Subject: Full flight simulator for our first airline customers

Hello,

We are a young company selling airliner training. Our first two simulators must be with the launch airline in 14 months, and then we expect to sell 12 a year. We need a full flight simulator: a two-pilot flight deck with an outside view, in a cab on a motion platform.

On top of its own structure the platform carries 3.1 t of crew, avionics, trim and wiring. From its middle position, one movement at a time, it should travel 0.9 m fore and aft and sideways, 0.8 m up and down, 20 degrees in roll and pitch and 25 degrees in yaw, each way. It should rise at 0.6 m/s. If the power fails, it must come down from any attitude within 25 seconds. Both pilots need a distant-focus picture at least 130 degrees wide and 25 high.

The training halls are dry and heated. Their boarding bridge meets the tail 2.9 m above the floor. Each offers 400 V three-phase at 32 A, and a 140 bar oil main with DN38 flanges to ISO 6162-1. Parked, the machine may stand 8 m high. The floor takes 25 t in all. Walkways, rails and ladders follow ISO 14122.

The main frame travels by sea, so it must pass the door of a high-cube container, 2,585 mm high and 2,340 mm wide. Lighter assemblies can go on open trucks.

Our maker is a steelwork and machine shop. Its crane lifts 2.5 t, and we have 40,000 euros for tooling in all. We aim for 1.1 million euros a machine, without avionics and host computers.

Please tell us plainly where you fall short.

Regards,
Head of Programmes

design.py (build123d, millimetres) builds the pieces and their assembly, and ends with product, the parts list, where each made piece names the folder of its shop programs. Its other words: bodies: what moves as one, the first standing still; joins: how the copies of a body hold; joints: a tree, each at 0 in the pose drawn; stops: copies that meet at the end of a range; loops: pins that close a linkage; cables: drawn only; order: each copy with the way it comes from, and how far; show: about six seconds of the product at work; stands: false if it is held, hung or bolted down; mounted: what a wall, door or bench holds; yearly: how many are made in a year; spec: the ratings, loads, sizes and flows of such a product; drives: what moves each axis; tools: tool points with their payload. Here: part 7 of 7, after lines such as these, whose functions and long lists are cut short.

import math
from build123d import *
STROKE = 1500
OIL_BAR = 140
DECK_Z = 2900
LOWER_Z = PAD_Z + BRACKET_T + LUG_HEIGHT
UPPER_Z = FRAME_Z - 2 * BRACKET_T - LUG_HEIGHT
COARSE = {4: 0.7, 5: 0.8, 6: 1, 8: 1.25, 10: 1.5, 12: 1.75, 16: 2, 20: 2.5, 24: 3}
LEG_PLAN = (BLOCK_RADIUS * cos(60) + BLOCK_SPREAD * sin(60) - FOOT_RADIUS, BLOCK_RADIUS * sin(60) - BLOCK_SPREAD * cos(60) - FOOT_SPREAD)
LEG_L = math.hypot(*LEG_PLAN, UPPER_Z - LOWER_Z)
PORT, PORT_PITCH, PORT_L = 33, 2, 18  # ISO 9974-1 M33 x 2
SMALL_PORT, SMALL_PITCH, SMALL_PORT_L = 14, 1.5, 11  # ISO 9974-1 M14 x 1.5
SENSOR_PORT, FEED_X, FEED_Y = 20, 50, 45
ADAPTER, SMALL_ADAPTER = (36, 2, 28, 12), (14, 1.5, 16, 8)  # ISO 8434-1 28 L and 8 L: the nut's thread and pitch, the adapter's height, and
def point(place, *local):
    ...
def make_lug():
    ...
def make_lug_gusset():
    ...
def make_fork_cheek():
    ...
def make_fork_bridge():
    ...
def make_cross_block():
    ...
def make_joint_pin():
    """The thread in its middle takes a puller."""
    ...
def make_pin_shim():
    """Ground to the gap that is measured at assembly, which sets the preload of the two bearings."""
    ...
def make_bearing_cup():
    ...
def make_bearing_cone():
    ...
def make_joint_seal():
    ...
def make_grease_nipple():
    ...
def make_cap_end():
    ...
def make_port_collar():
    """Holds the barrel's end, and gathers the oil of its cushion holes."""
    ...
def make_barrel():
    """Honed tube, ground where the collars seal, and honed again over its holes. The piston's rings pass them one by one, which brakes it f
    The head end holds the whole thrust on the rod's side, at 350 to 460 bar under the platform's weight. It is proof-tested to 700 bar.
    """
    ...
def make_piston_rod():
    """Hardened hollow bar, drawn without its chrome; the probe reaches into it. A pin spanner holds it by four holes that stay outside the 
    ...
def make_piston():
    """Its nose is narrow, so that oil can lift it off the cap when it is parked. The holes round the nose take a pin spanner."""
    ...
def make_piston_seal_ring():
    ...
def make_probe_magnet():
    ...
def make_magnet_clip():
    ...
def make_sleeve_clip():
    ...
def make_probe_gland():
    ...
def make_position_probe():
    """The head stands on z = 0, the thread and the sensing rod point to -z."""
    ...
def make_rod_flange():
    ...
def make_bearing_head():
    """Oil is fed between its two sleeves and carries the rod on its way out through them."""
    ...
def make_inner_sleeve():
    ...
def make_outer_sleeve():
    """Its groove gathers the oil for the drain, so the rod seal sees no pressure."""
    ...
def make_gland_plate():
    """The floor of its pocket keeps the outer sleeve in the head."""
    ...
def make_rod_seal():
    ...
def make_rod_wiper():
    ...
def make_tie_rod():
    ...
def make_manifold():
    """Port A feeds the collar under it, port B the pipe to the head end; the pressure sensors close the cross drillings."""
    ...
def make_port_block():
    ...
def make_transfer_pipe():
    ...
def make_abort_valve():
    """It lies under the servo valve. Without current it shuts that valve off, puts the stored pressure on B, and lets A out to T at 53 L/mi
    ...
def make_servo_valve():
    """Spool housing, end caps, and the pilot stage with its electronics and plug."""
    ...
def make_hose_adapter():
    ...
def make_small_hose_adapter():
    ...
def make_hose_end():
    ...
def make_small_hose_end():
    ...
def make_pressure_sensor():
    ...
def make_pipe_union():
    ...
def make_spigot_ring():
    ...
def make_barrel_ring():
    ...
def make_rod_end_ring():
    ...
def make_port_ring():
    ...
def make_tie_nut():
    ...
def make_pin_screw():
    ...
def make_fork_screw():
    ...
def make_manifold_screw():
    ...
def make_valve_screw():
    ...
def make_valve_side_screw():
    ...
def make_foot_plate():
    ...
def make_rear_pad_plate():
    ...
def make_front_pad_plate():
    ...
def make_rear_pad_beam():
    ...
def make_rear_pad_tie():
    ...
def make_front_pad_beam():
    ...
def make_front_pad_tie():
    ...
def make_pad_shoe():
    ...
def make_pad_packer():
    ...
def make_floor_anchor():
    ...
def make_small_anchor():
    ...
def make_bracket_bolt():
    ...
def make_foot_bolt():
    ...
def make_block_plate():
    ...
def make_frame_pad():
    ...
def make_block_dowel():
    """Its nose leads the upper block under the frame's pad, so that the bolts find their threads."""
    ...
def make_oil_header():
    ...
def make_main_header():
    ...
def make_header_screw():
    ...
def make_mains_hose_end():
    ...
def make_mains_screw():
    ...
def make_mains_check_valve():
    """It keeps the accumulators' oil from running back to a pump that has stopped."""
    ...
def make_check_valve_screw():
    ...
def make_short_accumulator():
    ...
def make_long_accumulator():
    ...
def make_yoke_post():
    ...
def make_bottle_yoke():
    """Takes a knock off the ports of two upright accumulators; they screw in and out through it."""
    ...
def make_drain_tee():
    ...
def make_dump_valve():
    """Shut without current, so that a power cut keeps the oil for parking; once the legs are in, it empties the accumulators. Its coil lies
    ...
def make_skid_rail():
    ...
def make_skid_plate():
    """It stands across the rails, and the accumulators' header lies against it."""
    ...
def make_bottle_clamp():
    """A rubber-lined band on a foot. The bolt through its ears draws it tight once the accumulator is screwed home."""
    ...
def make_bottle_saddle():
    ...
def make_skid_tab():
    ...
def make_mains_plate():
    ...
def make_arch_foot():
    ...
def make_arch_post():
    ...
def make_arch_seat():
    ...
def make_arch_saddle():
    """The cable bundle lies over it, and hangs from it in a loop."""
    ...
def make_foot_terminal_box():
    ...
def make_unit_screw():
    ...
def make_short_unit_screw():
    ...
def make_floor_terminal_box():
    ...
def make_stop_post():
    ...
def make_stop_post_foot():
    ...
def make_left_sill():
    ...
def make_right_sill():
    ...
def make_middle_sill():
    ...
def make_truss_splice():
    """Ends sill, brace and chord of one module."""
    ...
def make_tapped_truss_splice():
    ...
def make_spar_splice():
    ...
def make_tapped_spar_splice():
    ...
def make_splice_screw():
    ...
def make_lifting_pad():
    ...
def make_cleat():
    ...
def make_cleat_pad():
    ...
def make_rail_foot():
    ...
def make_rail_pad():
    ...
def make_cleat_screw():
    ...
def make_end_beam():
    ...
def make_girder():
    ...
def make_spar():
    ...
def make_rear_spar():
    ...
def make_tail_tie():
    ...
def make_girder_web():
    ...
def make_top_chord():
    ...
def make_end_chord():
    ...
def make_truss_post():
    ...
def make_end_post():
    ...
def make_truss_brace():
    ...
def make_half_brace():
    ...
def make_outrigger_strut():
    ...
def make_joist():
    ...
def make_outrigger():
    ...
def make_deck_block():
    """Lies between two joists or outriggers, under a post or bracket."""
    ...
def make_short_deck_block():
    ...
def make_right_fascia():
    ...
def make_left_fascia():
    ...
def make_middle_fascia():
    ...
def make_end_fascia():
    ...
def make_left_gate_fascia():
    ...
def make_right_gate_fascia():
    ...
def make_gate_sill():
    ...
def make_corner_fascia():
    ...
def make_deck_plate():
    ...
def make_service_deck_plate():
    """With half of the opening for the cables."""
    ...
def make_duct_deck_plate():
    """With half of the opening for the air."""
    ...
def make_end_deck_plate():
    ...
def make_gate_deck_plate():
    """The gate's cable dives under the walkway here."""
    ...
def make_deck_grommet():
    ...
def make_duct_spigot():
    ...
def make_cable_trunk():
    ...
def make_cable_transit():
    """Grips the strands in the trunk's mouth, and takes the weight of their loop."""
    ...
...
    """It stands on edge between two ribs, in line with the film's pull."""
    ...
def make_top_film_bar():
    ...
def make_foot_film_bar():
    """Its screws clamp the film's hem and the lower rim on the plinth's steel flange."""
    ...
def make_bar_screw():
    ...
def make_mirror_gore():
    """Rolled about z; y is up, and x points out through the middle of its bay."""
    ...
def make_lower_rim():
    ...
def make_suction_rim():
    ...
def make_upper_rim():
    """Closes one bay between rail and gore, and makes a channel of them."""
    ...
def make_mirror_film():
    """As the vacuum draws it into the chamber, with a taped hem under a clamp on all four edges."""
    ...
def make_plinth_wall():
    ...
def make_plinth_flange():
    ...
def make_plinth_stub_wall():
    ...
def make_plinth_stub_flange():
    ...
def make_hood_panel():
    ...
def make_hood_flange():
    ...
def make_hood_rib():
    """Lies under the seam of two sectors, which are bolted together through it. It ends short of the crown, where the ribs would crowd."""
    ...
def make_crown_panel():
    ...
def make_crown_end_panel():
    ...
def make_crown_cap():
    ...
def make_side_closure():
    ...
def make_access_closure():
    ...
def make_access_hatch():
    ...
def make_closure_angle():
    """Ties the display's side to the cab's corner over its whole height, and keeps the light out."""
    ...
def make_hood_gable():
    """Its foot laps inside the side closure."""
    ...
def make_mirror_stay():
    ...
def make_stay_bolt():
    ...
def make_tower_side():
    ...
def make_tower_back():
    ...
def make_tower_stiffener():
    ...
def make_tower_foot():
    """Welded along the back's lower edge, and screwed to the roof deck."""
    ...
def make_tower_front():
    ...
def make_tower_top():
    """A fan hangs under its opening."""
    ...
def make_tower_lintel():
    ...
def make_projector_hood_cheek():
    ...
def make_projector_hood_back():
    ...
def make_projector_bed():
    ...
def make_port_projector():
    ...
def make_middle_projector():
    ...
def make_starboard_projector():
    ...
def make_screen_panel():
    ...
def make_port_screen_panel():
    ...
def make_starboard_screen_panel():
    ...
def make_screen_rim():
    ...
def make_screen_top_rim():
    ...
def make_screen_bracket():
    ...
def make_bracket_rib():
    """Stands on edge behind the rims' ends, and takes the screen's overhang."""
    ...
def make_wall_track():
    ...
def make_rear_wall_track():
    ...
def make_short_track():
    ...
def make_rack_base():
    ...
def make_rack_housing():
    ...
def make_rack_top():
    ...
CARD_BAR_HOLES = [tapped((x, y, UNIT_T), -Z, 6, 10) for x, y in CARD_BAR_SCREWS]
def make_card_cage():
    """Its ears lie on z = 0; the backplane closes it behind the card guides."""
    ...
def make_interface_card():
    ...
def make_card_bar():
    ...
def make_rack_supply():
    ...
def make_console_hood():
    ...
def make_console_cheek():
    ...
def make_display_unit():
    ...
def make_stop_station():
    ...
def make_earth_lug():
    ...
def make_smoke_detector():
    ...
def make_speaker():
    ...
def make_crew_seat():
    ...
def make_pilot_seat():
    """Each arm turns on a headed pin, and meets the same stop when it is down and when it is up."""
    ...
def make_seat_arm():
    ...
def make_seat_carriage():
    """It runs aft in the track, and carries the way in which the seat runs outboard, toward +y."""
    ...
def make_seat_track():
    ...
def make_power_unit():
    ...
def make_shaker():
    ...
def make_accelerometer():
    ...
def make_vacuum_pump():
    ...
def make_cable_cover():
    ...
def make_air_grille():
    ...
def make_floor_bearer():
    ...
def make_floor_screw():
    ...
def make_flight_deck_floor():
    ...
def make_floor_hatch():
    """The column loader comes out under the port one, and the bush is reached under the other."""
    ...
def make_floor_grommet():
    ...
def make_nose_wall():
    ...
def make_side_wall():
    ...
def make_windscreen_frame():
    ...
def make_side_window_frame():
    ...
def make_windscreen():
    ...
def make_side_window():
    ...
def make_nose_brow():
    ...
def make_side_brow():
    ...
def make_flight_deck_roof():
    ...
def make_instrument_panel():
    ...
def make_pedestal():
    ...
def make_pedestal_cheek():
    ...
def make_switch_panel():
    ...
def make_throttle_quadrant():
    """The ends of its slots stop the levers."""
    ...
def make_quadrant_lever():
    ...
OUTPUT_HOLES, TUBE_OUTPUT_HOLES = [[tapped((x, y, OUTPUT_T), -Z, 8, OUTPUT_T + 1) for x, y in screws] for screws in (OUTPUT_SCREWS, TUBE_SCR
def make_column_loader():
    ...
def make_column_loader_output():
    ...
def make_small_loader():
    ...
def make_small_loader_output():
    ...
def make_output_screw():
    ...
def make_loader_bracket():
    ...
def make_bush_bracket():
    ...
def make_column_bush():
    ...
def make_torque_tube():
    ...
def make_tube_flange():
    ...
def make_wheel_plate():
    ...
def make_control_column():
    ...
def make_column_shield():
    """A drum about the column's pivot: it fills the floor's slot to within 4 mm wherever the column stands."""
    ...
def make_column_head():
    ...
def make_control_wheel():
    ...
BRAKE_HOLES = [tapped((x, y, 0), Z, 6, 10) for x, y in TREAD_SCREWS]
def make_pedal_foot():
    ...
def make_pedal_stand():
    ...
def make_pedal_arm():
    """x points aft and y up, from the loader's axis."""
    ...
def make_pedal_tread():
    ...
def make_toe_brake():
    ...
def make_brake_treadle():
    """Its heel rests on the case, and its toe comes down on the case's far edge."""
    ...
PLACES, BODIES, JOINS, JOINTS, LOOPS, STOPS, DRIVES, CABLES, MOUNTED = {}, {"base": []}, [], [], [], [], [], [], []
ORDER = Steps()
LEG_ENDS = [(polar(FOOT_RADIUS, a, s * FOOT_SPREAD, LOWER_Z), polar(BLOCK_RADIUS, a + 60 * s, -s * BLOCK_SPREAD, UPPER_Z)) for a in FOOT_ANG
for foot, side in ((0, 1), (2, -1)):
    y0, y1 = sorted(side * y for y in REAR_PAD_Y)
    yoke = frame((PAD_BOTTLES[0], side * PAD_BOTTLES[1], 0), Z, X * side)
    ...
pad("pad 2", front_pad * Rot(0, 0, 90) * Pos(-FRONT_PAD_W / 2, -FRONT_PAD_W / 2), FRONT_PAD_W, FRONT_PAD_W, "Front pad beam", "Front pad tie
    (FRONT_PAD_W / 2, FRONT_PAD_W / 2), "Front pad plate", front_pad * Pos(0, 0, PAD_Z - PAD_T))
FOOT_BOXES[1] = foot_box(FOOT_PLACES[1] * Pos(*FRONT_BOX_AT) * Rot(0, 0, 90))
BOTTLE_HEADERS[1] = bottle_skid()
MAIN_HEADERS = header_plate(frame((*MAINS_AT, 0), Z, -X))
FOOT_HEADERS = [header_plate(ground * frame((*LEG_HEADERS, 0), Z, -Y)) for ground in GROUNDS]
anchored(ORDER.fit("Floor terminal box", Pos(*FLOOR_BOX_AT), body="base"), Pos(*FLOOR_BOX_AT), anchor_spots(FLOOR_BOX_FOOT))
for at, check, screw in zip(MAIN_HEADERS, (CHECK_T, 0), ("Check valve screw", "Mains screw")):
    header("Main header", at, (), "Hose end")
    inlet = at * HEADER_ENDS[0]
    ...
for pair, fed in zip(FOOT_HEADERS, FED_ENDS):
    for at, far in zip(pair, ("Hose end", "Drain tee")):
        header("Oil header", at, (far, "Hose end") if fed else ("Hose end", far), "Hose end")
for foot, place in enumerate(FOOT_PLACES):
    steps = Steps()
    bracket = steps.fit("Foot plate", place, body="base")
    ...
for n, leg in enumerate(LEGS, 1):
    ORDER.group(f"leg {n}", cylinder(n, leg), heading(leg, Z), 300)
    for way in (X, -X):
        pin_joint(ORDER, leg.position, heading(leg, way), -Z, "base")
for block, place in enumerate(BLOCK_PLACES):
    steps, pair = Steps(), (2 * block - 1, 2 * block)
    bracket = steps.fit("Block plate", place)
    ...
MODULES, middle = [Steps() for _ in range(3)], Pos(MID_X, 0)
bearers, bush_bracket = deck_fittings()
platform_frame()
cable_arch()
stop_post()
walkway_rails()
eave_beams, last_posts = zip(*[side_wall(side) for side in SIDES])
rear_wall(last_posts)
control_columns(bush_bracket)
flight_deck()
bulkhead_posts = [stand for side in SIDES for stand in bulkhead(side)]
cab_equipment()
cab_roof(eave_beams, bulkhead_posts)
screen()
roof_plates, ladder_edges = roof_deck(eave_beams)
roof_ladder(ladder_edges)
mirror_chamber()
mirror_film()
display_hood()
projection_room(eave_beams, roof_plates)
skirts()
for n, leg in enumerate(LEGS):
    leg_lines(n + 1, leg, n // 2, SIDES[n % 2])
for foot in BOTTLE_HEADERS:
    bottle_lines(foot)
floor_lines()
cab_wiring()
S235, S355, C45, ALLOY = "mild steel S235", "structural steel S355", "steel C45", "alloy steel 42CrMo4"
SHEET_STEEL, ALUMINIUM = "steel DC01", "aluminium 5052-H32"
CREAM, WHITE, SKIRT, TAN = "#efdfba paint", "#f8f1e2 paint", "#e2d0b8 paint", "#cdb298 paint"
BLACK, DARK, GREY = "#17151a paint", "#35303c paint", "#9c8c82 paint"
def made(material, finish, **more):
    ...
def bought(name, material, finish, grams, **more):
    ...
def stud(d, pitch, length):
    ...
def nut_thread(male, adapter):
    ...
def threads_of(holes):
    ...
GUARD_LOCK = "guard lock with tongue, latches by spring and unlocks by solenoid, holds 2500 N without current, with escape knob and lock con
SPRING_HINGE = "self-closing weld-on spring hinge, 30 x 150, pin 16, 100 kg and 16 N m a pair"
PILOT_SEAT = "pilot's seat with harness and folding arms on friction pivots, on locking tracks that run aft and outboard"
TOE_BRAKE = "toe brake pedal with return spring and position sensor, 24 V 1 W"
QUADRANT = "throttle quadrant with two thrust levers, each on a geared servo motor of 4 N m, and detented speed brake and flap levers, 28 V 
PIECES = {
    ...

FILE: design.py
    "Hose adapter": bought("stud adapter 28 L, M33x2 with captive seal ISO 9974-2, 250 bar", "zinc steel", "zinc steel", 200, threads=stud(PORT, PORT_PITCH, PORT_L) + nut_thread(True, ADAPTER)),
    "Hose end": bought("crimped hose end DN25, sealing cone with O-ring and swivel nut M36x2, 210 bar", "zinc steel", "zinc steel", 380, threads=nut_thread(False, ADAPTER)),
    "Small hose adapter": bought("stud adapter 8 L, M14x1.5 with captive seal ISO 9974-2, 315 bar", "zinc steel", "zinc steel", 33, threads=stud(SMALL_PORT, SMALL_PITCH, SMALL_PORT_L) + nut_thread(True, SMALL_ADAPTER)),
    "Small hose end": bought("crimped hose end DN6, sealing cone with O-ring and swivel nut M14x1.5, 225 bar", "zinc steel", "zinc steel", 45, threads=nut_thread(False, SMALL_ADAPTER)),
    "Pressure sensor": bought("pressure sensor 400 bar, M20x1.5 with captive seal ISO 9974-2, 24 V", "stainless steel 304", "stainless steel", 140, threads=stud(SENSOR_PORT, SMALL_PITCH, SMALL_PORT_L)),
    "Pipe union": bought("cutting ring stud coupling 30 S, male M33x2 with captive seal ISO 9974-2", "zinc steel", "zinc steel", 420, threads=stud(PORT, PORT_PITCH, PORT_L)),
    "Spigot ring": {"bought": "ORING 109x3.5", "material": "rubber NBR"},
    "Barrel ring": {"bought": "ORING 145x3.5", "material": "rubber NBR"},
    "Rod end ring": {"bought": "ORING 24x3.5", "material": "rubber NBR"},
    "Port ring": {"bought": "ORING 22x3", "material": "rubber NBR"},
    "Tie nut": {"bought": "ISO4032 M20"},
    "Pin screw": bought("socket head cap screw M12 x 40, class 10.9, ISO 4762", "steel", "blackened steel", 50, threads=stud(12, COARSE[12], 40)),
    "Fork screw": {"bought": "ISO4762 M16x55"},
    "Manifold screw": {"bought": "ISO4762 M10x90"},
    "Valve screw": {"bought": "ISO4762 M10x110"},
    "Valve side screw": {"bought": "ISO4762 M6x110"},
    "Foot plate": made(S355, BLACK),
    "Rear pad plate": made(S235, TAN),
    "Front pad plate": made(S235, TAN),
    "Rear pad beam": made(S235, TAN),
    "Rear pad tie": made(S235, TAN),
    "Front pad beam": made(S235, TAN),
    "Front pad tie": made(S235, TAN),
    "Pad shoe": made(S235, TAN),
    "Pad packer": made(S235, TAN),
    "Floor anchor": bought("resin floor anchor M30 with nut", "zinc steel", "zinc steel", 560),
    "Small anchor": bought("resin floor anchor M16 with nut", "zinc steel", "zinc steel", 90),
    "Bracket bolt": {"bought": "ISO4017 M24x55"},
    "Foot bolt": {"bought": "ISO4017 M24x50"},
    "Block plate": made(S355, BLACK),
    "Frame pad": made(S355, DARK),
    "Block dowel": bought("dowel pin ISO 8734 20 x 50", "steel", "ground steel", 122),
    "Oil header": made(C45, DARK),
    "Main header": made(C45, DARK),
    "Mains hose end": bought("crimped hose end DN38 with loose flange ISO 6162-1 and O-ring, 210 bar", "zinc steel", "zinc steel", 2100),
    "Mains screw": {"bought": "ISO4762 M12x35"},
    "Mains check valve": bought("sandwich check valve DN38 for flanges ISO 6162-1, with O-ring, 210 bar", "steel", "zinc steel", 2200),
    "Check valve screw": {"bought": "ISO4762 M12x80"},
    "Yoke post": made(S235, TAN),
    "Bottle yoke": made(S235, TAN),
    "Header screw": {"bought": "ISO4762 M12x140"},
    "Short accumulator": bought("bladder accumulator 10 L, 210 bar, precharge 70 bar, with burst disc, M33x2 with captive seal", "steel", BLACK, 32000, threads=stud(PORT, PORT_PITCH, PORT_L)),
    "Long accumulator": bought("bladder accumulator 24 L, 210 bar, precharge 70 bar, with burst disc, M33x2 with captive seal", "steel", BLACK, 62000, threads=stud(PORT, PORT_PITCH, PORT_L)),
    "Dump valve": bought("accumulator unloading valve, shut without current, with gauge, hand bleed and a swivel DN6 hose end, M33x2 with captive seal, 24 V 0.7 A", "steel", "zinc steel", 1200, threads=stud(PORT, PORT_PITCH, PORT_L)),
    "Drain tee": bought("branch fitting, male M33x2 with captive seal, with three DN6 hose ends on swivel nuts", "zinc steel", "zinc steel", 420, threads=stud(PORT, PORT_PITCH, PORT_L)),
    "Skid rail": made(S235, DARK),
    "Skid tab": made(S235, DARK),
    "Skid plate": made(S235, DARK),
    "Bottle saddle": made(S235, DARK),
    "Bottle clamp": bought("rubber-lined accumulator clamp 220 with foot and tightening bolt", "zinc steel", "zinc steel", 1100),
    "Mains plate": made(S235, DARK),
    "Arch foot": made(S235, BLACK),
    "Arch post": made(S235, BLACK),
    "Arch seat": made(S235, BLACK),
    "Arch saddle": made(S235, BLACK),
    "Foot terminal box": bought("terminal box with sockets for two legs, 24 V 6 A", "aluminium", "#b9c4cc paint", 1200),
    "Unit screw": {"bought": "ISO4762 M8x14"},
    "Short unit screw": {"bought": "ISO4762 M8x12"},
    "Floor terminal box": bought("floor terminal box with multipole socket, 24 V 16 A", "steel", "#26343c paint", 9000),
    "Stop post": made(S235, BLACK),
    "Stop post foot": made(S235, BLACK),
    "Left sill": made(S355, DARK),
    "Right sill": made(S355, DARK),
    "Middle sill": made(S355, DARK),
    "Truss splice": made(S355, DARK),
    "Tapped truss splice": made(S355, DARK),
    "Spar splice": made(S355, DARK),
    "Tapped spar splice": made(S355, DARK),
    "Splice screw": {"bought": "ISO4762 M20x40"},
    "Lifting pad": made(S355, DARK),
    "Cleat": made(S235, CREAM),
    "Cleat pad": made(S235, CREAM),
    "Rail foot": made(S235, BLACK),
    "Rail pad": made(S235, DARK),
    "Cleat screw": {"bought": "ISO4762 M12x30"},
    "End beam": made(S355, DARK),
    "Girder": made(S355, DARK),
    "Spar": made(S355, DARK),
    "Rear spar": made(S355, DARK),
    "Tail tie": made(S355, DARK),
    "Girder web": made(S355, DARK),
    "Top chord": made(S355, DARK),
    "End chord": made(S355, DARK),
    "Truss post": made(S355, DARK),
    "End post": made(S355, DARK),
    "Truss brace": made(S355, DARK),
    "Half brace": made(S355, DARK),
    "Outrigger strut": made(S235, DARK),
    "Joist": made(S355, DARK),
    "Outrigger": made(S355, DARK),
    "Deck block": made(S355, DARK),
    "Short deck block": made(S355, DARK),
    "Right fascia": made(S235, SKIRT),
    "Left fascia": made(S235, SKIRT),
    "Middle fascia": made(S235, SKIRT),
    "End fascia": made(S235, SKIRT),
    "Left gate fascia": made(S235, SKIRT),
    "Right gate fascia": made(S235, SKIRT),
    "Gate sill": made(S235, SKIRT),
    "Corner fascia": made(S235, SKIRT),
    "Deck plate": made(S235, DARK),
    "Service deck plate": made(S235, DARK),
    "Duct deck plate": made(S235, DARK),
    "End deck plate": made(S235, DARK),
    "Gate deck plate": made(S235, DARK),
    "Deck grommet": bought("rubber grommet for a 30 mm hole, 3 mm panel", "rubber", "black rubber", 3.5),
    "Cable transit": bought("round cable transit for a 213 mm sleeve, five cables, with its expanding frame", "rubber", "black rubber", 4000),
    "Duct spigot": made(S235, DARK),
    "Cable trunk": made(S235, DARK),
    "Skirt panel": made(ALUMINIUM, SKIRT),
    "Right skirt wing": made(ALUMINIUM, SKIRT),
    "Left skirt wing": made(ALUMINIUM, SKIRT),
    "Skirt corner": made(ALUMINIUM, SKIRT),
    "Button screw": {"bought": "ISO7380 M6x10"},
    "Rail post": made(S235, BLACK),
    "Side top rail": made(S235, BLACK),
    "Side mid rail": made(S235, BLACK),
    "Corner top rail": made(S235, BLACK),
    "Corner mid rail": made(S235, BLACK),
    "Rail stay": made(S235, BLACK),
    "Gate bow": made(S235, BLACK),
    "Gate bar": made(S235, BLACK),
    "Gate stile": made(S235, BLACK),
    "Lock stile": made(S235, BLACK),
    "Leaf stop": made(S235, BLACK),
    "Tapped pad": made(S235, BLACK),
    "Hinge pin half": bought(SPRING_HINGE, S235, "blackened steel", 560),
    "Hinge eye half": bought(SPRING_HINGE, S235, "blackened steel", 190),
    "Guard lock": bought(GUARD_LOCK, "steel", "#c0281e plastic", 500),
    "Lock tongue": bought(GUARD_LOCK, "steel", "zinc steel", 850),
    "Bridge switch": bought("coded proximity safety switch, 24 V 0.5 A", "PBT-GF30", "#c0281e plastic", 90),
    "Cab post": made(S235, CREAM),
    "Eave beam": made(S235, CREAM),
    "Corner link": made(S235, CREAM),
    "Rafter": made(S235, CREAM),
    "Rear header": made(S235, CREAM),
    "Rear ledge": made(S235, CREAM),
    "Door lintel": made(S235, CREAM),
    "Wall skin": made(ALUMINIUM, CREAM),
    "Wall lining": made(ALUMINIUM, CREAM),
    "Wall core": made("foam", "#d9cf9a plastic"),
    "Portal cover": made(ALUMINIUM, CREAM),
    "Pillar cover": made(ALUMINIUM, CREAM),
    "Roof skin": made(ALUMINIUM, CREAM),
    "Roof core": made("foam", "#d9cf9a plastic"),
    "Ceiling skin": made(ALUMINIUM, CREAM),
    "Rear roof skin": made(ALUMINIUM, CREAM),
    "Rear panel": made(ALUMINIUM, CREAM),
    "Escape panel": made(ALUMINIUM, CREAM),
    "Escape ladder": bought("folding escape ladder 6 m with two hooked slings, in its wall box", "aluminium", CREAM, 8000),
    "Door release": bought("emergency release knob with Bowden cable, for a guard lock", "steel", "#c0281e plastic", 300),
    "Release grommet": bought("rubber grommet for a 12 mm hole, 2 mm panel", "rubber", "black rubber", 1),
    "Cabin lamp": bought("cabin and emergency lamp with its own battery, 24 V 8 W", "ABS", "white plastic", 400),
    "Vent grille": made(ALUMINIUM, "#6b4a3e paint"),
    "Rear hatch": made(ALUMINIUM, CREAM),
    "Door head panel": made(ALUMINIUM, CREAM),
    "Motion lamp": bought("lit warning sign, motion on, 24 V 10 W", "ABS", "#4a2a26 plastic", 700),
    "Door tray": made(SHEET_STEEL, CREAM),
    "Door liner": made(SHEET_STEEL, CREAM),
    "Door handle": made(S235, CREAM),
    "Door jamb": made(ALUMINIUM, CREAM),
    "Bulkhead": made(ALUMINIUM, BLACK),
    "Bulkhead head": made(ALUMINIUM, BLACK),
    "Clinch nut": {"bought": "CLINCH M6"},
    "Panel screw": {"bought": "ISO7380 M6x12"},
    "Bulkhead grommet": bought("rubber grommet for a 120 mm hole, 3 mm panel", "rubber", "black rubber", 14),
    "Sheet grommet": bought("rubber grommet for a 60 mm hole, 3 mm panel", "rubber", "black rubber", 7),
    "Roof bearer": made(S235, CREAM),
    "Roof side edge": made(S235, CREAM),
    "Roof front edge": made(S235, CREAM),
    "Roof sill": made(S235, CREAM),
    "Roof aft edge": made(S235, CREAM),
    "Roof rear edge": made(S235, CREAM),
    "Roof corner": made(S235, CREAM),
    "Roof joist": made(S235, CREAM),
    "Roof stub": made(S235, CREAM),
    "Projector beam": made(S355, CREAM),
    "Roof side plate": made(S235, CREAM),
    "Roof middle plate": made(S235, CREAM),
    "Air inlet": bought("light-tight air inlet louvre 300 x 300 with filter", "aluminium", BLACK, 1500),
    "Extract fan": bought("light-tight extract fan with finger guards, 540 m3/h, 230 V 70 W", "aluminium", CREAM, 4500),
    "Cabin fan": bought("light-tight extract fan with finger guards, 300 m3/h, 28 V 30 W", "ABS", "black plastic", 1200),
    "Roof post": made(S235, BLACK),
    "Port roof top rail": made(S235, BLACK),
    "Port roof mid rail": made(S235, BLACK),
    "Starboard roof top rail": made(S235, BLACK),
    "Starboard roof mid rail": made(S235, BLACK),
    "Ladder stile": made(S235, BLACK),
    "Ladder rung": made(S235, BLACK),
    "Ladder tie": made(S235, BLACK),
    "Fall arrester": bought("guided fall arrester EN 353-1, rail 3.3 m with runner, end stops and four stile brackets", "aluminium", "aluminium", 9000),
    "Arrester bolt": {"bought": "ISO4762 M8x60"},
    "Arrester nut": {"bought": "ISO4032 M8"},
    "Roof gate bow": made(S235, BLACK),
    "Roof gate stile": made(S235, BLACK),
    "Gate keeper": made(S235, BLACK),
    "Mirror rib": made(ALUMINIUM, CREAM),
    "Seam rib": made(ALUMINIUM, CREAM),
    "Seam nut": {"bought": "ISO4032 M6"},
    "End rib": made(ALUMINIUM, "#dcbd98 paint"),
    "Rib doubler": made(ALUMINIUM, "#dcbd98 paint"),
    "Rib gusset": made(S235, CREAM),
    "Rib screw": bought("hex flange bolt M8 x 16, class 8.8, zinc plated, DIN 6921", "steel", "zinc steel", 16, threads=stud(8, COARSE[8], 16)),
    "Mirror gore": made(ALUMINIUM, CREAM),
    "Lower rim": made(ALUMINIUM, CREAM),
    "Suction rim": made(ALUMINIUM, CREAM),
    "Upper rim": made(ALUMINIUM, CREAM),
    "Mirror film": bought("aluminised polyester mirror film with taped and punched hems, 150 x 40 degrees", "PET", "chrome", 2500),
    "Film clamp": made(ALUMINIUM, BLACK),
    "Film rail": made(ALUMINIUM, CREAM),
    "Top film bar": made(ALUMINIUM, BLACK),
    "Foot film bar": made(ALUMINIUM, BLACK),
    "Bar screw": {"bought": "ISO7380 M6x20"},
    "Plinth wall": made(S235, CREAM),
    "Plinth flange": made(S235, CREAM),
    "Plinth stub wall": made(S235, CREAM),
    "Plinth stub flange": made(S235, CREAM),
    "Hood panel": made(ALUMINIUM, WHITE),
    "Hood flange": made(ALUMINIUM, WHITE),
    "Hood rib": made(ALUMINIUM, WHITE),
    "Crown panel": made(ALUMINIUM, WHITE),
    "Crown end panel": made(ALUMINIUM, WHITE),
    "Crown cap": made(ALUMINIUM, WHITE),
    "Side closure": made(ALUMINIUM, WHITE),
    "Access closure": made(ALUMINIUM, WHITE),
    "Access hatch": made(ALUMINIUM, WHITE),
    "Closure angle": made(ALUMINIUM, CREAM),
    "Hood gable": made(ALUMINIUM, WHITE),
    "Mirror stay": made("aluminium 6063-T6", "#dcbd98 paint"),
    "Stay bolt": {"bought": "ISO4762 M8x40"},
    "Tower side": made(ALUMINIUM, CREAM),
    "Tower back": made(ALUMINIUM, WHITE),
    "Tower stiffener": made("aluminium 6063-T6", WHITE),
    "Tower foot": made(ALUMINIUM, WHITE),
    "Tower front": made(ALUMINIUM, CREAM),
    "Tower top": made(ALUMINIUM, CREAM),
    "Tower lintel": made(ALUMINIUM, WHITE),
    "Projector hood cheek": made(ALUMINIUM, WHITE),
    "Projector hood back": made(ALUMINIUM, WHITE),
    "Projector bed": made(S235, CREAM),
    "Port projector": bought("three-tube CRT projector with its amplifiers, left channel, 230 V 1500 W", "steel", DARK, 180000),
    "Middle projector": bought("three-tube CRT projector with its amplifiers, middle channel, 230 V 1500 W", "steel", DARK, 180000),
    "Starboard projector": bought("three-tube CRT projector with its amplifiers, right channel, 230 V 1500 W", "steel", DARK, 180000),
    "Screen panel": made("acrylic", "white plastic"),
    "Port screen panel": made("acrylic", "white plastic"),
    "Starboard screen panel": made("acrylic", "white plastic"),
    "Screen rim": made(ALUMINIUM, BLACK),
    "Screen top rim": made(ALUMINIUM, BLACK),
    "Screen bracket": made(ALUMINIUM, BLACK),
    "Bracket rib": made(ALUMINIUM, BLACK),
    "Wall track": made(S235, DARK),
    "Rear wall track": made(S235, DARK),
    "Short track": made(S235, DARK),
    "Rack base": made(S235, GREY),
    "Rack housing": made(SHEET_STEEL, GREY),
    "Rack top": made(SHEET_STEEL, GREY),
    "Card cage": bought("19 inch 6U card cage with guides and backplane, 5 V 6 A", "aluminium", "aluminium", 5500, threads=threads_of(CARD_BAR_HOLES)),
    "Interface card": made("FR4", "green"),
    "Card bar": made(ALUMINIUM, "aluminium"),
    "Rack supply": bought("fused power supply 230 V to 5 V 10 A and 28 V 30 A, 890 W, with fused 230 V outlets", "aluminium", "aluminium", 9000),
    "Console hood": made(SHEET_STEEL, GREY),
    "Console cheek": made(SHEET_STEEL, GREY),
    "Display unit": bought("8 inch display unit, 28 V 60 W", "aluminium", "#1d2226 paint", 3000),
    "Stop station": bought("emergency stop button in its box, 24 V 2 A", "ABS", "#c0281e plastic", 220),
    "Earth lug": bought("crimp cable lug M6, 16 mm2", "copper", "tin", 9),
    "Smoke detector": bought("optical smoke detector, 24 V 1 W", "ABS", "white plastic", 150),
    "Speaker": bought("powered loudspeaker, 28 V 60 W", "ABS", "black plastic", 3500),
    "Crew seat": bought("crew seat with harness", "aluminium", "#3b4a66 paint", 55000),
    "Seat track": bought(PILOT_SEAT, "aluminium", GREY, 9000),
    "Seat carriage": bought(PILOT_SEAT, "aluminium", GREY, 8000),
    "Pilot seat": bought(PILOT_SEAT, "aluminium", "#3b4a66 paint", 50000),
    "Seat arm": bought(PILOT_SEAT, "aluminium", "#3b4a66 paint", 1000),
    "Power unit": bought("power distribution unit, 400 V 32 A, with isolating transformer, fuses, residual current breaker, stop relay, contactor and buffered 24 V supply", "steel", GREY, 140000),
    "Shaker": bought("vibration shaker with amplifier, 230 V 300 W", "steel", BLACK, 12000),
    "Accelerometer": bought("three-axis accelerometer unit, 24 V 2 W", "aluminium", "aluminium", 900),
    "Vacuum pump": bought("vacuum pump with regulator on rubber feet, 230 V 250 W", "aluminium", GREY, 9000),
    "Cable cover": made(SHEET_STEEL, DARK),
    "Air grille": made(S235, DARK),
    "Floor bearer": made(S235, DARK),
    "Floor screw": {"bought": "ISO7380 M6x16"},
    "Flight deck floor": made(ALUMINIUM, GREY),
    "Floor hatch": made(ALUMINIUM, GREY),
    "Floor grommet": bought("rubber grommet for a 60 mm hole, 10 mm panel", "rubber", "black rubber", 11),
    "Nose wall": made(ALUMINIUM, BLACK),
    "Side wall": made(ALUMINIUM, BLACK),
    "Windscreen frame": made(ALUMINIUM, BLACK),
    "Side window frame": made(ALUMINIUM, BLACK),
    "Windscreen": made("acrylic", "clear"),
    "Side window": made("acrylic", "clear"),
    "Nose brow": made(ALUMINIUM, BLACK),
    "Side brow": made(ALUMINIUM, BLACK),
    "Flight deck roof": made(ALUMINIUM, BLACK),
    "Instrument panel": made(ALUMINIUM, GREY),
    "Pedestal": made(ALUMINIUM, GREY),
    "Pedestal cheek": made(ALUMINIUM, GREY),
    "Switch panel": bought("flight deck switch panel, 28 V 30 W", "aluminium", GREY, 6000),
    "Throttle quadrant": bought(QUADRANT, "aluminium", GREY, 13000),
    "Quadrant lever": bought(QUADRANT, "aluminium", "aluminium", 250),
    "Column loader": bought("rotary control loading actuator with drive, load cell and end stops, 400 N m, 230 V 1000 W", "steel", DARK, 24000),
    "Column loader output": bought("rotary control loading actuator with drive, load cell and end stops, 400 N m, 230 V 1000 W", "steel", "steel", 1400, threads=threads_of(TUBE_OUTPUT_HOLES)),
    "Small loader": bought("rotary control loading actuator with drive, load cell and end stops, 100 N m, 230 V 350 W", "steel", DARK, 4500),
    "Small loader output": bought("rotary control loading actuator with drive, load cell and end stops, 100 N m, 230 V 350 W", "steel", "steel", 1400, threads=threads_of(OUTPUT_HOLES)),
    "Loader bracket": made(S235, DARK),
    "Bush bracket": made(S235, DARK),
    "Column bush": bought("flanged plain bearing 50 x 58 x 25, bronze", "phosphor bronze", "bronze", 170),
    "Torque tube": made(S355, DARK),
    "Output screw": {"bought": "ISO4762 M8x20"},
    "Tube flange": made(S355, DARK),
    "Wheel plate": made(S235, DARK),
    "Control column": made(S235, DARK),
    "Column shield": made(S235, DARK),
    "Column head": made(S235, DARK),
    "Control wheel": made(S235, DARK),
    "Pedal foot": made(S235, DARK),
    "Pedal stand": made(S235, DARK),
    "Pedal arm": made(S235, GREY),
    "Pedal tread": made(S235, GREY),
    "Toe brake": bought(TOE_BRAKE, "aluminium", DARK, 450, threads=threads_of(BRAKE_HOLES)),
    "Brake treadle": bought(TOE_BRAKE, "aluminium", "aluminium", 390),
}

def copies(name, piece):
    return [piece.moved(place) for place in PLACES[name]]


if __name__ == "__main__":
    assembly = Compound(children=[
        *copies("Lug", make_lug()),  # Lug
        *copies("Lug gusset", make_lug_gusset()),  # Lug gusset
        *copies("Fork cheek", make_fork_cheek()),  # Fork cheek
        *copies("Fork bridge", make_fork_bridge()),  # Fork bridge
        *copies("Cross block", make_cross_block()),  # Cross block
        *copies("Joint pin", make_joint_pin()),  # Joint pin
        *copies("Pin shim", make_pin_shim()),  # Pin shim
        *copies("Bearing cup", make_bearing_cup()),  # Bearing cup
        *copies("Bearing cone", make_bearing_cone()),  # Bearing cone
        *copies("Joint seal", make_joint_seal()),  # Joint seal
        *copies("Grease nipple", make_grease_nipple()),  # Grease nipple
        *copies("Cap end", make_cap_end()),  # Cap end
        *copies("Port collar", make_port_collar()),  # Port collar
        *copies("Barrel", make_barrel()),  # Barrel
        *copies("Piston rod", make_piston_rod()),  # Piston rod
        *copies("Piston", make_piston()),  # Piston
        *copies("Piston seal ring", make_piston_seal_ring()),  # Piston seal ring
        *copies("Probe magnet", make_probe_magnet()),  # Probe magnet
        *copies("Magnet clip", make_magnet_clip()),  # Magnet clip
        *copies("Sleeve clip", make_sleeve_clip()),  # Sleeve clip
        *copies("Probe gland", make_probe_gland()),  # Probe gland
        *copies("Position probe", make_position_probe()),  # Position probe
        *copies("Rod flange", make_rod_flange()),  # Rod flange
        *copies("Bearing head", make_bearing_head()),  # Bearing head
        *copies("Inner sleeve", make_inner_sleeve()),  # Inner sleeve
        *copies("Outer sleeve", make_outer_sleeve()),  # Outer sleeve
        *copies("Gland plate", make_gland_plate()),  # Gland plate
        *copies("Rod seal", make_rod_seal()),  # Rod seal
        *copies("Rod wiper", make_rod_wiper()),  # Rod wiper
        *copies("Tie rod", make_tie_rod()),  # Tie rod
        *copies("Manifold", make_manifold()),  # Manifold
        *copies("Port block", make_port_block()),  # Port block
        *copies("Transfer pipe", make_transfer_pipe()),  # Transfer pipe
        *copies("Abort valve", make_abort_valve()),  # Abort valve
        *copies("Servo valve", make_servo_valve()),  # Servo valve
        *copies("Hose adapter", make_hose_adapter()),  # Hose adapter
        *copies("Hose end", make_hose_end()),  # Hose end
        *copies("Small hose adapter", make_small_hose_adapter()),  # Small hose adapter
        *copies("Small hose end", make_small_hose_end()),  # Small hose end
        *copies("Pressure sensor", make_pressure_sensor()),  # Pressure sensor
        *copies("Pipe union", make_pipe_union()),  # Pipe union
        *copies("Spigot ring", make_spigot_ring()),  # Spigot ring
        *copies("Barrel ring", make_barrel_ring()),  # Barrel ring
        *copies("Rod end ring", make_rod_end_ring()),  # Rod end ring
        *copies("Port ring", make_port_ring()),  # Port ring
        *copies("Tie nut", make_tie_nut()),  # Tie nut
        *copies("Pin screw", make_pin_screw()),  # Pin screw
        *copies("Fork screw", make_fork_screw()),  # Fork screw
        *copies("Manifold screw", make_manifold_screw()),  # Manifold screw
        *copies("Valve screw", make_valve_screw()),  # Valve screw
        *copies("Valve side screw", make_valve_side_screw()),  # Valve side screw
        *copies("Foot plate", make_foot_plate()),  # Foot plate
        *copies("Rear pad plate", make_rear_pad_plate()),  # Rear pad plate
        *copies("Front pad plate", make_front_pad_plate()),  # Front pad plate
        *copies("Rear pad beam", make_rear_pad_beam()),  # Rear pad beam
        *copies("Rear pad tie", make_rear_pad_tie()),  # Rear pad tie
        *copies("Front pad beam", make_front_pad_beam()),  # Front pad beam
        *copies("Front pad tie", make_front_pad_tie()),  # Front pad tie
        *copies("Pad shoe", make_pad_shoe()),  # Pad shoe
        *copies("Pad packer", make_pad_packer()),  # Pad packer
        *copies("Floor anchor", make_floor_anchor()),  # Floor anchor
        *copies("Small anchor", make_small_anchor()),  # Small anchor
        *copies("Bracket bolt", make_bracket_bolt()),  # Bracket bolt
        *copies("Foot bolt", make_foot_bolt()),  # Foot bolt
        *copies("Block plate", make_block_plate()),  # Block plate
        *copies("Frame pad", make_frame_pad()),  # Frame pad
        *copies("Block dowel", make_block_dowel()),  # Block dowel
        *copies("Oil header", make_oil_header()),  # Oil header
        *copies("Main header", make_main_header()),  # Main header
        *copies("Mains hose end", make_mains_hose_end()),  # Mains hose end
        *copies("Mains screw", make_mains_screw()),  # Mains screw
        *copies("Mains check valve", make_mains_check_valve()),  # Mains check valve
        *copies("Check valve screw", make_check_valve_screw()),  # Check valve screw
        *copies("Yoke post", make_yoke_post()),  # Yoke post
        *copies("Bottle yoke", make_bottle_yoke()),  # Bottle yoke
        *copies("Header screw", make_header_screw()),  # Header screw
        *copies("Short accumulator", make_short_accumulator()),  # Short accumulator
        *copies("Long accumulator", make_long_accumulator()),  # Long accumulator
        *copies("Dump valve", make_dump_valve()),  # Dump valve
        *copies("Drain tee", make_drain_tee()),  # Drain tee
        *copies("Skid rail", make_skid_rail()),  # Skid rail
        *copies("Skid tab", make_skid_tab()),  # Skid tab
        *copies("Skid plate", make_skid_plate()),  # Skid plate
        *copies("Bottle saddle", make_bottle_saddle()),  # Bottle saddle
        *copies("Bottle clamp", make_bottle_clamp()),  # Bottle clamp
        *copies("Mains plate", make_mains_plate()),  # Mains plate
        *copies("Arch foot", make_arch_foot()),  # Arch foot
        *copies("Arch post", make_arch_post()),  # Arch post
        *copies("Arch seat", make_arch_seat()),  # Arch seat
        *copies("Arch saddle", make_arch_saddle()),  # Arch saddle
        *copies("Foot terminal box", make_foot_terminal_box()),  # Foot terminal box
        *copies("Unit screw", make_unit_screw()),  # Unit screw
        *copies("Short unit screw", make_short_unit_screw()),  # Short unit screw
        *copies("Floor terminal box", make_floor_terminal_box()),  # Floor terminal box
        *copies("Stop post", make_stop_post()),  # Stop post
        *copies("Stop post foot", make_stop_post_foot()),  # Stop post foot
        *copies("Left sill", make_left_sill()),  # Left sill
        *copies("Right sill", make_right_sill()),  # Right sill
        *copies("Middle sill", make_middle_sill()),  # Middle sill
        *copies("Truss splice", make_truss_splice()),  # Truss splice
        *copies("Tapped truss splice", make_tapped_truss_splice()),  # Tapped truss splice
        *copies("Spar splice", make_spar_splice()),  # Spar splice
        *copies("Tapped spar splice", make_tapped_spar_splice()),  # Tapped spar splice
        *copies("Splice screw", make_splice_screw()),  # Splice screw
        *copies("Lifting pad", make_lifting_pad()),  # Lifting pad
        *copies("Cleat", make_cleat()),  # Cleat
        *copies("Cleat pad", make_cleat_pad()),  # Cleat pad
        *copies("Rail foot", make_rail_foot()),  # Rail foot
        *copies("Rail pad", make_rail_pad()),  # Rail pad
        *copies("Cleat screw", make_cleat_screw()),  # Cleat screw
        *copies("End beam", make_end_beam()),  # End beam
        *copies("Girder", make_girder()),  # Girder
        *copies("Spar", make_spar()),  # Spar
        *copies("Rear spar", make_rear_spar()),  # Rear spar
        *copies("Tail tie", make_tail_tie()),  # Tail tie
        *copies("Girder web", make_girder_web()),  # Girder web
        *copies("Top chord", make_top_chord()),  # Top chord
        *copies("End chord", make_end_chord()),  # End chord
        *copies("Truss post", make_truss_post()),  # Truss post
        *copies("End post", make_end_post()),  # End post
        *copies("Truss brace", make_truss_brace()),  # Truss brace
        *copies("Half brace", make_half_brace()),  # Half brace
        *copies("Outrigger strut", make_outrigger_strut()),  # Outrigger strut
        *copies("Joist", make_joist()),  # Joist
        *copies("Outrigger", make_outrigger()),  # Outrigger
        *copies("Deck block", make_deck_block()),  # Deck block
        *copies("Short deck block", make_short_deck_block()),  # Short deck block
        *copies("Right fascia", make_right_fascia()),  # Right fascia
        *copies("Left fascia", make_left_fascia()),  # Left fascia
        *copies("Middle fascia", make_middle_fascia()),  # Middle fascia
        *copies("End fascia", make_end_fascia()),  # End fascia
        *copies("Left gate fascia", make_left_gate_fascia()),  # Left gate fascia
        *copies("Right gate fascia", make_right_gate_fascia()),  # Right gate fascia
        *copies("Gate sill", make_gate_sill()),  # Gate sill
        *copies("Corner fascia", make_corner_fascia()),  # Corner fascia
        *copies("Deck plate", make_deck_plate()),  # Deck plate
        *copies("Service deck plate", make_service_deck_plate()),  # Service deck plate
        *copies("Duct deck plate", make_duct_deck_plate()),  # Duct deck plate
        *copies("End deck plate", make_end_deck_plate()),  # End deck plate
        *copies("Gate deck plate", make_gate_deck_plate()),  # Gate deck plate
        *copies("Deck grommet", make_deck_grommet()),  # Deck grommet
        *copies("Cable transit", make_cable_transit()),  # Cable transit
        *copies("Duct spigot", make_duct_spigot()),  # Duct spigot
        *copies("Cable trunk", make_cable_trunk()),  # Cable trunk
        *copies("Skirt panel", make_skirt_panel()),  # Skirt panel
        *copies("Right skirt wing", make_right_skirt_wing()),  # Right skirt wing
        *copies("Left skirt wing", make_left_skirt_wing()),  # Left skirt wing
        *copies("Skirt corner", make_skirt_corner()),  # Skirt corner
        *copies("Button screw", make_button_screw()),  # Button screw
        *copies("Rail post", make_rail_post()),  # Rail post
        *copies("Side top rail", make_side_top_rail()),  # Side top rail
        *copies("Side mid rail", make_side_mid_rail()),  # Side mid rail
        *copies("Corner top rail", make_corner_top_rail()),  # Corner top rail
        *copies("Corner mid rail", make_corner_mid_rail()),  # Corner mid rail
        *copies("Rail stay", make_rail_stay()),  # Rail stay
        *copies("Gate bow", make_gate_bow()),  # Gate bow
        *copies("Gate bar", make_gate_bar()),  # Gate bar
        *copies("Gate stile", make_gate_stile()),  # Gate stile
        *copies("Lock stile", make_lock_stile()),  # Lock stile
        *copies("Leaf stop", make_leaf_stop()),  # Leaf stop
        *copies("Tapped pad", make_tapped_pad()),  # Tapped pad
        *copies("Hinge pin half", make_hinge_pin_half()),  # Hinge pin half
        *copies("Hinge eye half", make_hinge_eye_half()),  # Hinge eye half
        *copies("Guard lock", make_guard_lock()),  # Guard lock
        *copies("Lock tongue", make_lock_tongue()),  # Lock tongue
        *copies("Bridge switch", make_bridge_switch()),  # Bridge switch
        *copies("Cab post", make_cab_post()),  # Cab post
        *copies("Eave beam", make_eave_beam()),  # Eave beam
        *copies("Corner link", make_corner_link()),  # Corner link
        *copies("Rafter", make_rafter()),  # Rafter
        *copies("Rear header", make_rear_header()),  # Rear header
        *copies("Rear ledge", make_rear_ledge()),  # Rear ledge
        *copies("Door lintel", make_door_lintel()),  # Door lintel
        *copies("Wall skin", make_wall_skin()),  # Wall skin
        *copies("Wall lining", make_wall_lining()),  # Wall lining
        *copies("Wall core", make_wall_core()),  # Wall core
        *copies("Portal cover", make_portal_cover()),  # Portal cover
        *copies("Pillar cover", make_pillar_cover()),  # Pillar cover
        *copies("Roof skin", make_roof_skin()),  # Roof skin
        *copies("Roof core", make_roof_core()),  # Roof core
        *copies("Ceiling skin", make_ceiling_skin()),  # Ceiling skin
        *copies("Rear roof skin", make_rear_roof_skin()),  # Rear roof skin
        *copies("Rear panel", make_rear_panel()),  # Rear panel
        *copies("Escape panel", make_escape_panel()),  # Escape panel
        *copies("Escape ladder", make_escape_ladder()),  # Escape ladder
        *copies("Door release", make_door_release()),  # Door release
        *copies("Release grommet", make_release_grommet()),  # Release grommet
        *copies("Cabin lamp", make_cabin_lamp()),  # Cabin lamp
        *copies("Vent grille", make_vent_grille()),  # Vent grille
        *copies("Rear hatch", make_rear_hatch()),  # Rear hatch
        *copies("Door head panel", make_door_head_panel()),  # Door head panel
        *copies("Motion lamp", make_motion_lamp()),  # Motion lamp
        *copies("Door tray", make_door_tray()),  # Door tray
        *copies("Door liner", make_door_liner()),  # Door liner
        *copies("Door handle", make_door_handle()),  # Door handle
        *copies("Door jamb", make_door_jamb()),  # Door jamb
        *copies("Bulkhead", make_bulkhead()),  # Bulkhead
        *copies("Bulkhead head", make_bulkhead_head()),  # Bulkhead head
        *copies("Clinch nut", make_clinch_nut()),  # Clinch nut
        *copies("Panel screw", make_panel_screw()),  # Panel screw
        *copies("Bulkhead grommet", make_bulkhead_grommet()),  # Bulkhead grommet
        *copies("Sheet grommet", make_sheet_grommet()),  # Sheet grommet
        *copies("Roof bearer", make_roof_bearer()),  # Roof bearer
        *copies("Roof side edge", make_roof_side_edge()),  # Roof side edge
        *copies("Roof front edge", make_roof_front_edge()),  # Roof front edge
        *copies("Roof sill", make_roof_sill()),  # Roof sill
        *copies("Roof aft edge", make_roof_aft_edge()),  # Roof aft edge
        *copies("Roof rear edge", make_roof_rear_edge()),  # Roof rear edge
        *copies("Roof corner", make_roof_corner()),  # Roof corner
        *copies("Roof joist", make_roof_joist()),  # Roof joist
        *copies("Roof stub", make_roof_stub()),  # Roof stub
        *copies("Projector beam", make_projector_beam()),  # Projector beam
        *copies("Roof side plate", make_roof_side_plate()),  # Roof side plate
        *copies("Roof middle plate", make_roof_middle_plate()),  # Roof middle plate
        *copies("Air inlet", make_air_inlet()),  # Air inlet
        *copies("Extract fan", make_extract_fan()),  # Extract fan
        *copies("Cabin fan", make_cabin_fan()),  # Cabin fan
        *copies("Roof post", make_roof_post()),  # Roof post
        *copies("Port roof top rail", make_port_roof_top_rail()),  # Port roof top rail
        *copies("Port roof mid rail", make_port_roof_mid_rail()),  # Port roof mid rail
        *copies("Starboard roof top rail", make_starboard_roof_top_rail()),  # Starboard roof top rail
        *copies("Starboard roof mid rail", make_starboard_roof_mid_rail()),  # Starboard roof mid rail
        *copies("Ladder stile", make_ladder_stile()),  # Ladder stile
        *copies("Ladder rung", make_ladder_rung()),  # Ladder rung
        *copies("Ladder tie", make_ladder_tie()),  # Ladder tie
        *copies("Fall arrester", make_fall_arrester()),  # Fall arrester
        *copies("Arrester bolt", make_arrester_bolt()),  # Arrester bolt
        *copies("Arrester nut", make_arrester_nut()),  # Arrester nut
        *copies("Roof gate bow", make_roof_gate_bow()),  # Roof gate bow
        *copies("Roof gate stile", make_roof_gate_stile()),  # Roof gate stile
        *copies("Gate keeper", make_gate_keeper()),  # Gate keeper
        *copies("Mirror rib", make_mirror_rib()),  # Mirror rib
        *copies("Seam rib", make_seam_rib()),  # Seam rib
        *copies("Seam nut", make_seam_nut()),  # Seam nut
        *copies("End rib", make_end_rib()),  # End rib
        *copies("Rib doubler", make_rib_doubler()),  # Rib doubler
        *copies("Rib gusset", make_rib_gusset()),  # Rib gusset
        *copies("Rib screw", make_rib_screw()),  # Rib screw
        *copies("Mirror gore", make_mirror_gore()),  # Mirror gore
        *copies("Lower rim", make_lower_rim()),  # Lower rim
        *copies("Suction rim", make_suction_rim()),  # Suction rim
        *copies("Upper rim", make_upper_rim()),  # Upper rim
        *copies("Mirror film", make_mirror_film()),  # Mirror film
        *copies("Film clamp", make_film_clamp()),  # Film clamp
        *copies("Film rail", make_film_rail()),  # Film rail
        *copies("Top film bar", make_top_film_bar()),  # Top film bar
        *copies("Foot film bar", make_foot_film_bar()),  # Foot film bar
        *copies("Bar screw", make_bar_screw()),  # Bar screw
        *copies("Plinth wall", make_plinth_wall()),  # Plinth wall
        *copies("Plinth flange", make_plinth_flange()),  # Plinth flange
        *copies("Plinth stub wall", make_plinth_stub_wall()),  # Plinth stub wall
        *copies("Plinth stub flange", make_plinth_stub_flange()),  # Plinth stub flange
        *copies("Hood panel", make_hood_panel()),  # Hood panel
        *copies("Hood flange", make_hood_flange()),  # Hood flange
        *copies("Hood rib", make_hood_rib()),  # Hood rib
        *copies("Crown panel", make_crown_panel()),  # Crown panel
        *copies("Crown end panel", make_crown_end_panel()),  # Crown end panel
        *copies("Crown cap", make_crown_cap()),  # Crown cap
        *copies("Side closure", make_side_closure()),  # Side closure
        *copies("Access closure", make_access_closure()),  # Access closure
        *copies("Access hatch", make_access_hatch()),  # Access hatch
        *copies("Closure angle", make_closure_angle()),  # Closure angle
        *copies("Hood gable", make_hood_gable()),  # Hood gable
        *copies("Mirror stay", make_mirror_stay()),  # Mirror stay
        *copies("Stay bolt", make_stay_bolt()),  # Stay bolt
        *copies("Tower side", make_tower_side()),  # Tower side
        *copies("Tower back", make_tower_back()),  # Tower back
        *copies("Tower stiffener", make_tower_stiffener()),  # Tower stiffener
        *copies("Tower foot", make_tower_foot()),  # Tower foot
        *copies("Tower front", make_tower_front()),  # Tower front
        *copies("Tower top", make_tower_top()),  # Tower top
        *copies("Tower lintel", make_tower_lintel()),  # Tower lintel
        *copies("Projector hood cheek", make_projector_hood_cheek()),  # Projector hood cheek
        *copies("Projector hood back", make_projector_hood_back()),  # Projector hood back
        *copies("Projector bed", make_projector_bed()),  # Projector bed
        *copies("Port projector", make_port_projector()),  # Port projector
        *copies("Middle projector", make_middle_projector()),  # Middle projector
        *copies("Starboard projector", make_starboard_projector()),  # Starboard projector
        *copies("Screen panel", make_screen_panel()),  # Screen panel
        *copies("Port screen panel", make_port_screen_panel()),  # Port screen panel
        *copies("Starboard screen panel", make_starboard_screen_panel()),  # Starboard screen panel
        *copies("Screen rim", make_screen_rim()),  # Screen rim
        *copies("Screen top rim", make_screen_top_rim()),  # Screen top rim
        *copies("Screen bracket", make_screen_bracket()),  # Screen bracket
        *copies("Bracket rib", make_bracket_rib()),  # Bracket rib
        *copies("Wall track", make_wall_track()),  # Wall track
        *copies("Rear wall track", make_rear_wall_track()),  # Rear wall track
        *copies("Short track", make_short_track()),  # Short track
        *copies("Rack base", make_rack_base()),  # Rack base
        *copies("Rack housing", make_rack_housing()),  # Rack housing
        *copies("Rack top", make_rack_top()),  # Rack top
        *copies("Card cage", make_card_cage()),  # Card cage
        *copies("Interface card", make_interface_card()),  # Interface card
        *copies("Card bar", make_card_bar()),  # Card bar
        *copies("Rack supply", make_rack_supply()),  # Rack supply
        *copies("Console hood", make_console_hood()),  # Console hood
        *copies("Console cheek", make_console_cheek()),  # Console cheek
        *copies("Display unit", make_display_unit()),  # Display unit
        *copies("Stop station", make_stop_station()),  # Stop station
        *copies("Earth lug", make_earth_lug()),  # Earth lug
        *copies("Smoke detector", make_smoke_detector()),  # Smoke detector
        *copies("Speaker", make_speaker()),  # Speaker
        *copies("Crew seat", make_crew_seat()),  # Crew seat
        *copies("Seat track", make_seat_track()),  # Seat track
        *copies("Seat carriage", make_seat_carriage()),  # Seat carriage
        *copies("Pilot seat", make_pilot_seat()),  # Pilot seat
        *copies("Seat arm", make_seat_arm()),  # Seat arm
        *copies("Power unit", make_power_unit()),  # Power unit
        *copies("Shaker", make_shaker()),  # Shaker
        *copies("Accelerometer", make_accelerometer()),  # Accelerometer
        *copies("Vacuum pump", make_vacuum_pump()),  # Vacuum pump
        *copies("Cable cover", make_cable_cover()),  # Cable cover
        *copies("Air grille", make_air_grille()),  # Air grille
        *copies("Floor bearer", make_floor_bearer()),  # Floor bearer
        *copies("Floor screw", make_floor_screw()),  # Floor screw
        *copies("Flight deck floor", make_flight_deck_floor()),  # Flight deck floor
        *copies("Floor hatch", make_floor_hatch()),  # Floor hatch
        *copies("Floor grommet", make_floor_grommet()),  # Floor grommet
        *copies("Nose wall", make_nose_wall()),  # Nose wall
        *copies("Side wall", make_side_wall()),  # Side wall
        *copies("Windscreen frame", make_windscreen_frame()),  # Windscreen frame
        *copies("Side window frame", make_side_window_frame()),  # Side window frame
        *copies("Windscreen", make_windscreen()),  # Windscreen
        *copies("Side window", make_side_window()),  # Side window
        *copies("Nose brow", make_nose_brow()),  # Nose brow
        *copies("Side brow", make_side_brow()),  # Side brow
        *copies("Flight deck roof", make_flight_deck_roof()),  # Flight deck roof
        *copies("Instrument panel", make_instrument_panel()),  # Instrument panel
        *copies("Pedestal", make_pedestal()),  # Pedestal
        *copies("Pedestal cheek", make_pedestal_cheek()),  # Pedestal cheek
        *copies("Switch panel", make_switch_panel()),  # Switch panel
        *copies("Throttle quadrant", make_throttle_quadrant()),  # Throttle quadrant
        *copies("Quadrant lever", make_quadrant_lever()),  # Quadrant lever
        *copies("Column loader", make_column_loader()),  # Column loader
        *copies("Column loader output", make_column_loader_output()),  # Column loader output
        *copies("Small loader", make_small_loader()),  # Small loader
        *copies("Small loader output", make_small_loader_output()),  # Small loader output
        *copies("Loader bracket", make_loader_bracket()),  # Loader bracket
        *copies("Bush bracket", make_bush_bracket()),  # Bush bracket
        *copies("Column bush", make_column_bush()),  # Column bush
        *copies("Torque tube", make_torque_tube()),  # Torque tube
        *copies("Output screw", make_output_screw()),  # Output screw
        *copies("Tube flange", make_tube_flange()),  # Tube flange
        *copies("Wheel plate", make_wheel_plate()),  # Wheel plate
        *copies("Control column", make_control_column()),  # Control column
        *copies("Column shield", make_column_shield()),  # Column shield
        *copies("Column head", make_column_head()),  # Column head
        *copies("Control wheel", make_control_wheel()),  # Control wheel
        *copies("Pedal foot", make_pedal_foot()),  # Pedal foot
        *copies("Pedal stand", make_pedal_stand()),  # Pedal stand
        *copies("Pedal arm", make_pedal_arm()),  # Pedal arm
        *copies("Pedal tread", make_pedal_tread()),  # Pedal tread
        *copies("Toe brake", make_toe_brake()),  # Toe brake
        *copies("Brake treadle", make_brake_treadle()),  # Brake treadle
    ])

def pose(seconds, surge=0, sway=0, heave=0, roll=0, pitch=0, yaw=0, column=0, wheel=0, rudder=0, thrust=0):
    centre = Vector(0, 0, UPPER_Z)
    rise = math.sqrt((LEG_L + STROKE / 2) ** 2 - math.hypot(*LEG_PLAN) ** 2) - (UPPER_Z - LOWER_Z)
    platform = Pos(centre + Vector(surge, sway, rise + heave)) * Rot(roll, pitch, yaw) * Pos(-centre)
    strokes = {f"leg {n}.slide": round((point(platform, high) - low).length - LEG_L) for n, (low, high) in enumerate(LEG_ENDS, 1)}
    controls = {"columns": column}
    for hand in ("port", "starboard"):
        controls |= {f"{hand} wheel": wheel, f"{hand} left pedal": rudder, f"{hand} right pedal": rudder, f"{hand} thrust": thrust}
    return {"move": strokes | controls, "seconds": seconds}


product = {
    "name": "Full flight simulator on a hydraulic six-leg motion base",
    "yearly": 12,
    "pieces": {name: entry if "bought" in entry else {"folder": name.lower().replace(" ", "_"), **entry} for name, entry in PIECES.items()},
    "bodies": BODIES,
    "joins": JOINS,
    "joints": JOINTS,
    "loops": LOOPS,
    "stops": STOPS,
    "drives": DRIVES,
    # Oil, 140 bar from the pump room: mains DN38 > check valve > main headers > DN25 > leg headers, each with a pair of accumulators > each leg's abort valve > its servo valve.
    #   Drains and dump valves go to the return headers.
    # 24 V 16 A, fused and buffered in the motion cabinet > floor terminal box > foot boxes, 5 A each: two servo valves (1 A, own amplifiers), two abort valves (1 A), the dump valve (0.7 A), probes and pressure sensors.
    # 400 V 32 A with earth, two strands of the loom > power unit, which fuses each way out. From it 230 V: three projectors 20 A, and from the outer two the extract fans; the rack supplies 12 A as loaded,
    #   and through the first supplies' outlets two shakers 3 A and the vacuum pump 1 A; behind its contactor, on leads of their own, seven control loaders (own drives and encoders) 14 A.
    # Earth: a core in every 230 V lead; power unit > earth pad on the frame > flight deck floor.
    # Each rack supply > card cage: 5 V 10 A for the cards; 28 V 30 A for lamps, cabin fan, displays, panels, thrust levers and speakers (20 A on the fullest).
    # Bus strand > the six card cages in a chain > consoles and accelerometer. Video strand > projectors. Each toe brake plugs into its pedal's loader.
    # Stop loop, 24 V 2 A, normally closed: the button on its post > power unit > pilots' button > port button > gate's and door's lock contacts > starboard button; smoke detector, docked bridge and a supply under 130 bar open it too.
    #   Open, or in a power cut, it drops the loaders' contactor, the oil supply valve and the abort valves. The check valve keeps the accumulators charged, and their oil on the rod side
    #   draws every leg in at 85 mm/s, whatever its spool and its load do. The dump valves get current only once all six probes read parked. There are no leg brakes.
    # Locks and the cab's lamp, 24 V from the power unit's buffered supply: the solenoids get current only through the bridge switch. A stop or a power cut leaves gate and door latched.
    "cables": CABLES,
    "order": ORDER,
    "stands": False,
    "mounted": MOUNTED,
    "tools": [{"on": bearers[1], "at": (-300, 0, DECK_Z + 900), "payload_kg": 3100}],  # crew, and the avionics, trim and wiring that aren't drawn: 12.9 t gross
    "show": [pose(1.5), pose(1.5, pitch=18, surge=-200, column=-10, thrust=22), pose(1.5, roll=16, yaw=10, wheel=60, rudder=14), pose(1.5, sway=500, pitch=-8, heave=200, column=8)],
    "spec": {
        "grams": 16_300_000,
        "loads": [{"in": "Barrel-1", "bar": OIL_BAR}],
    },
}
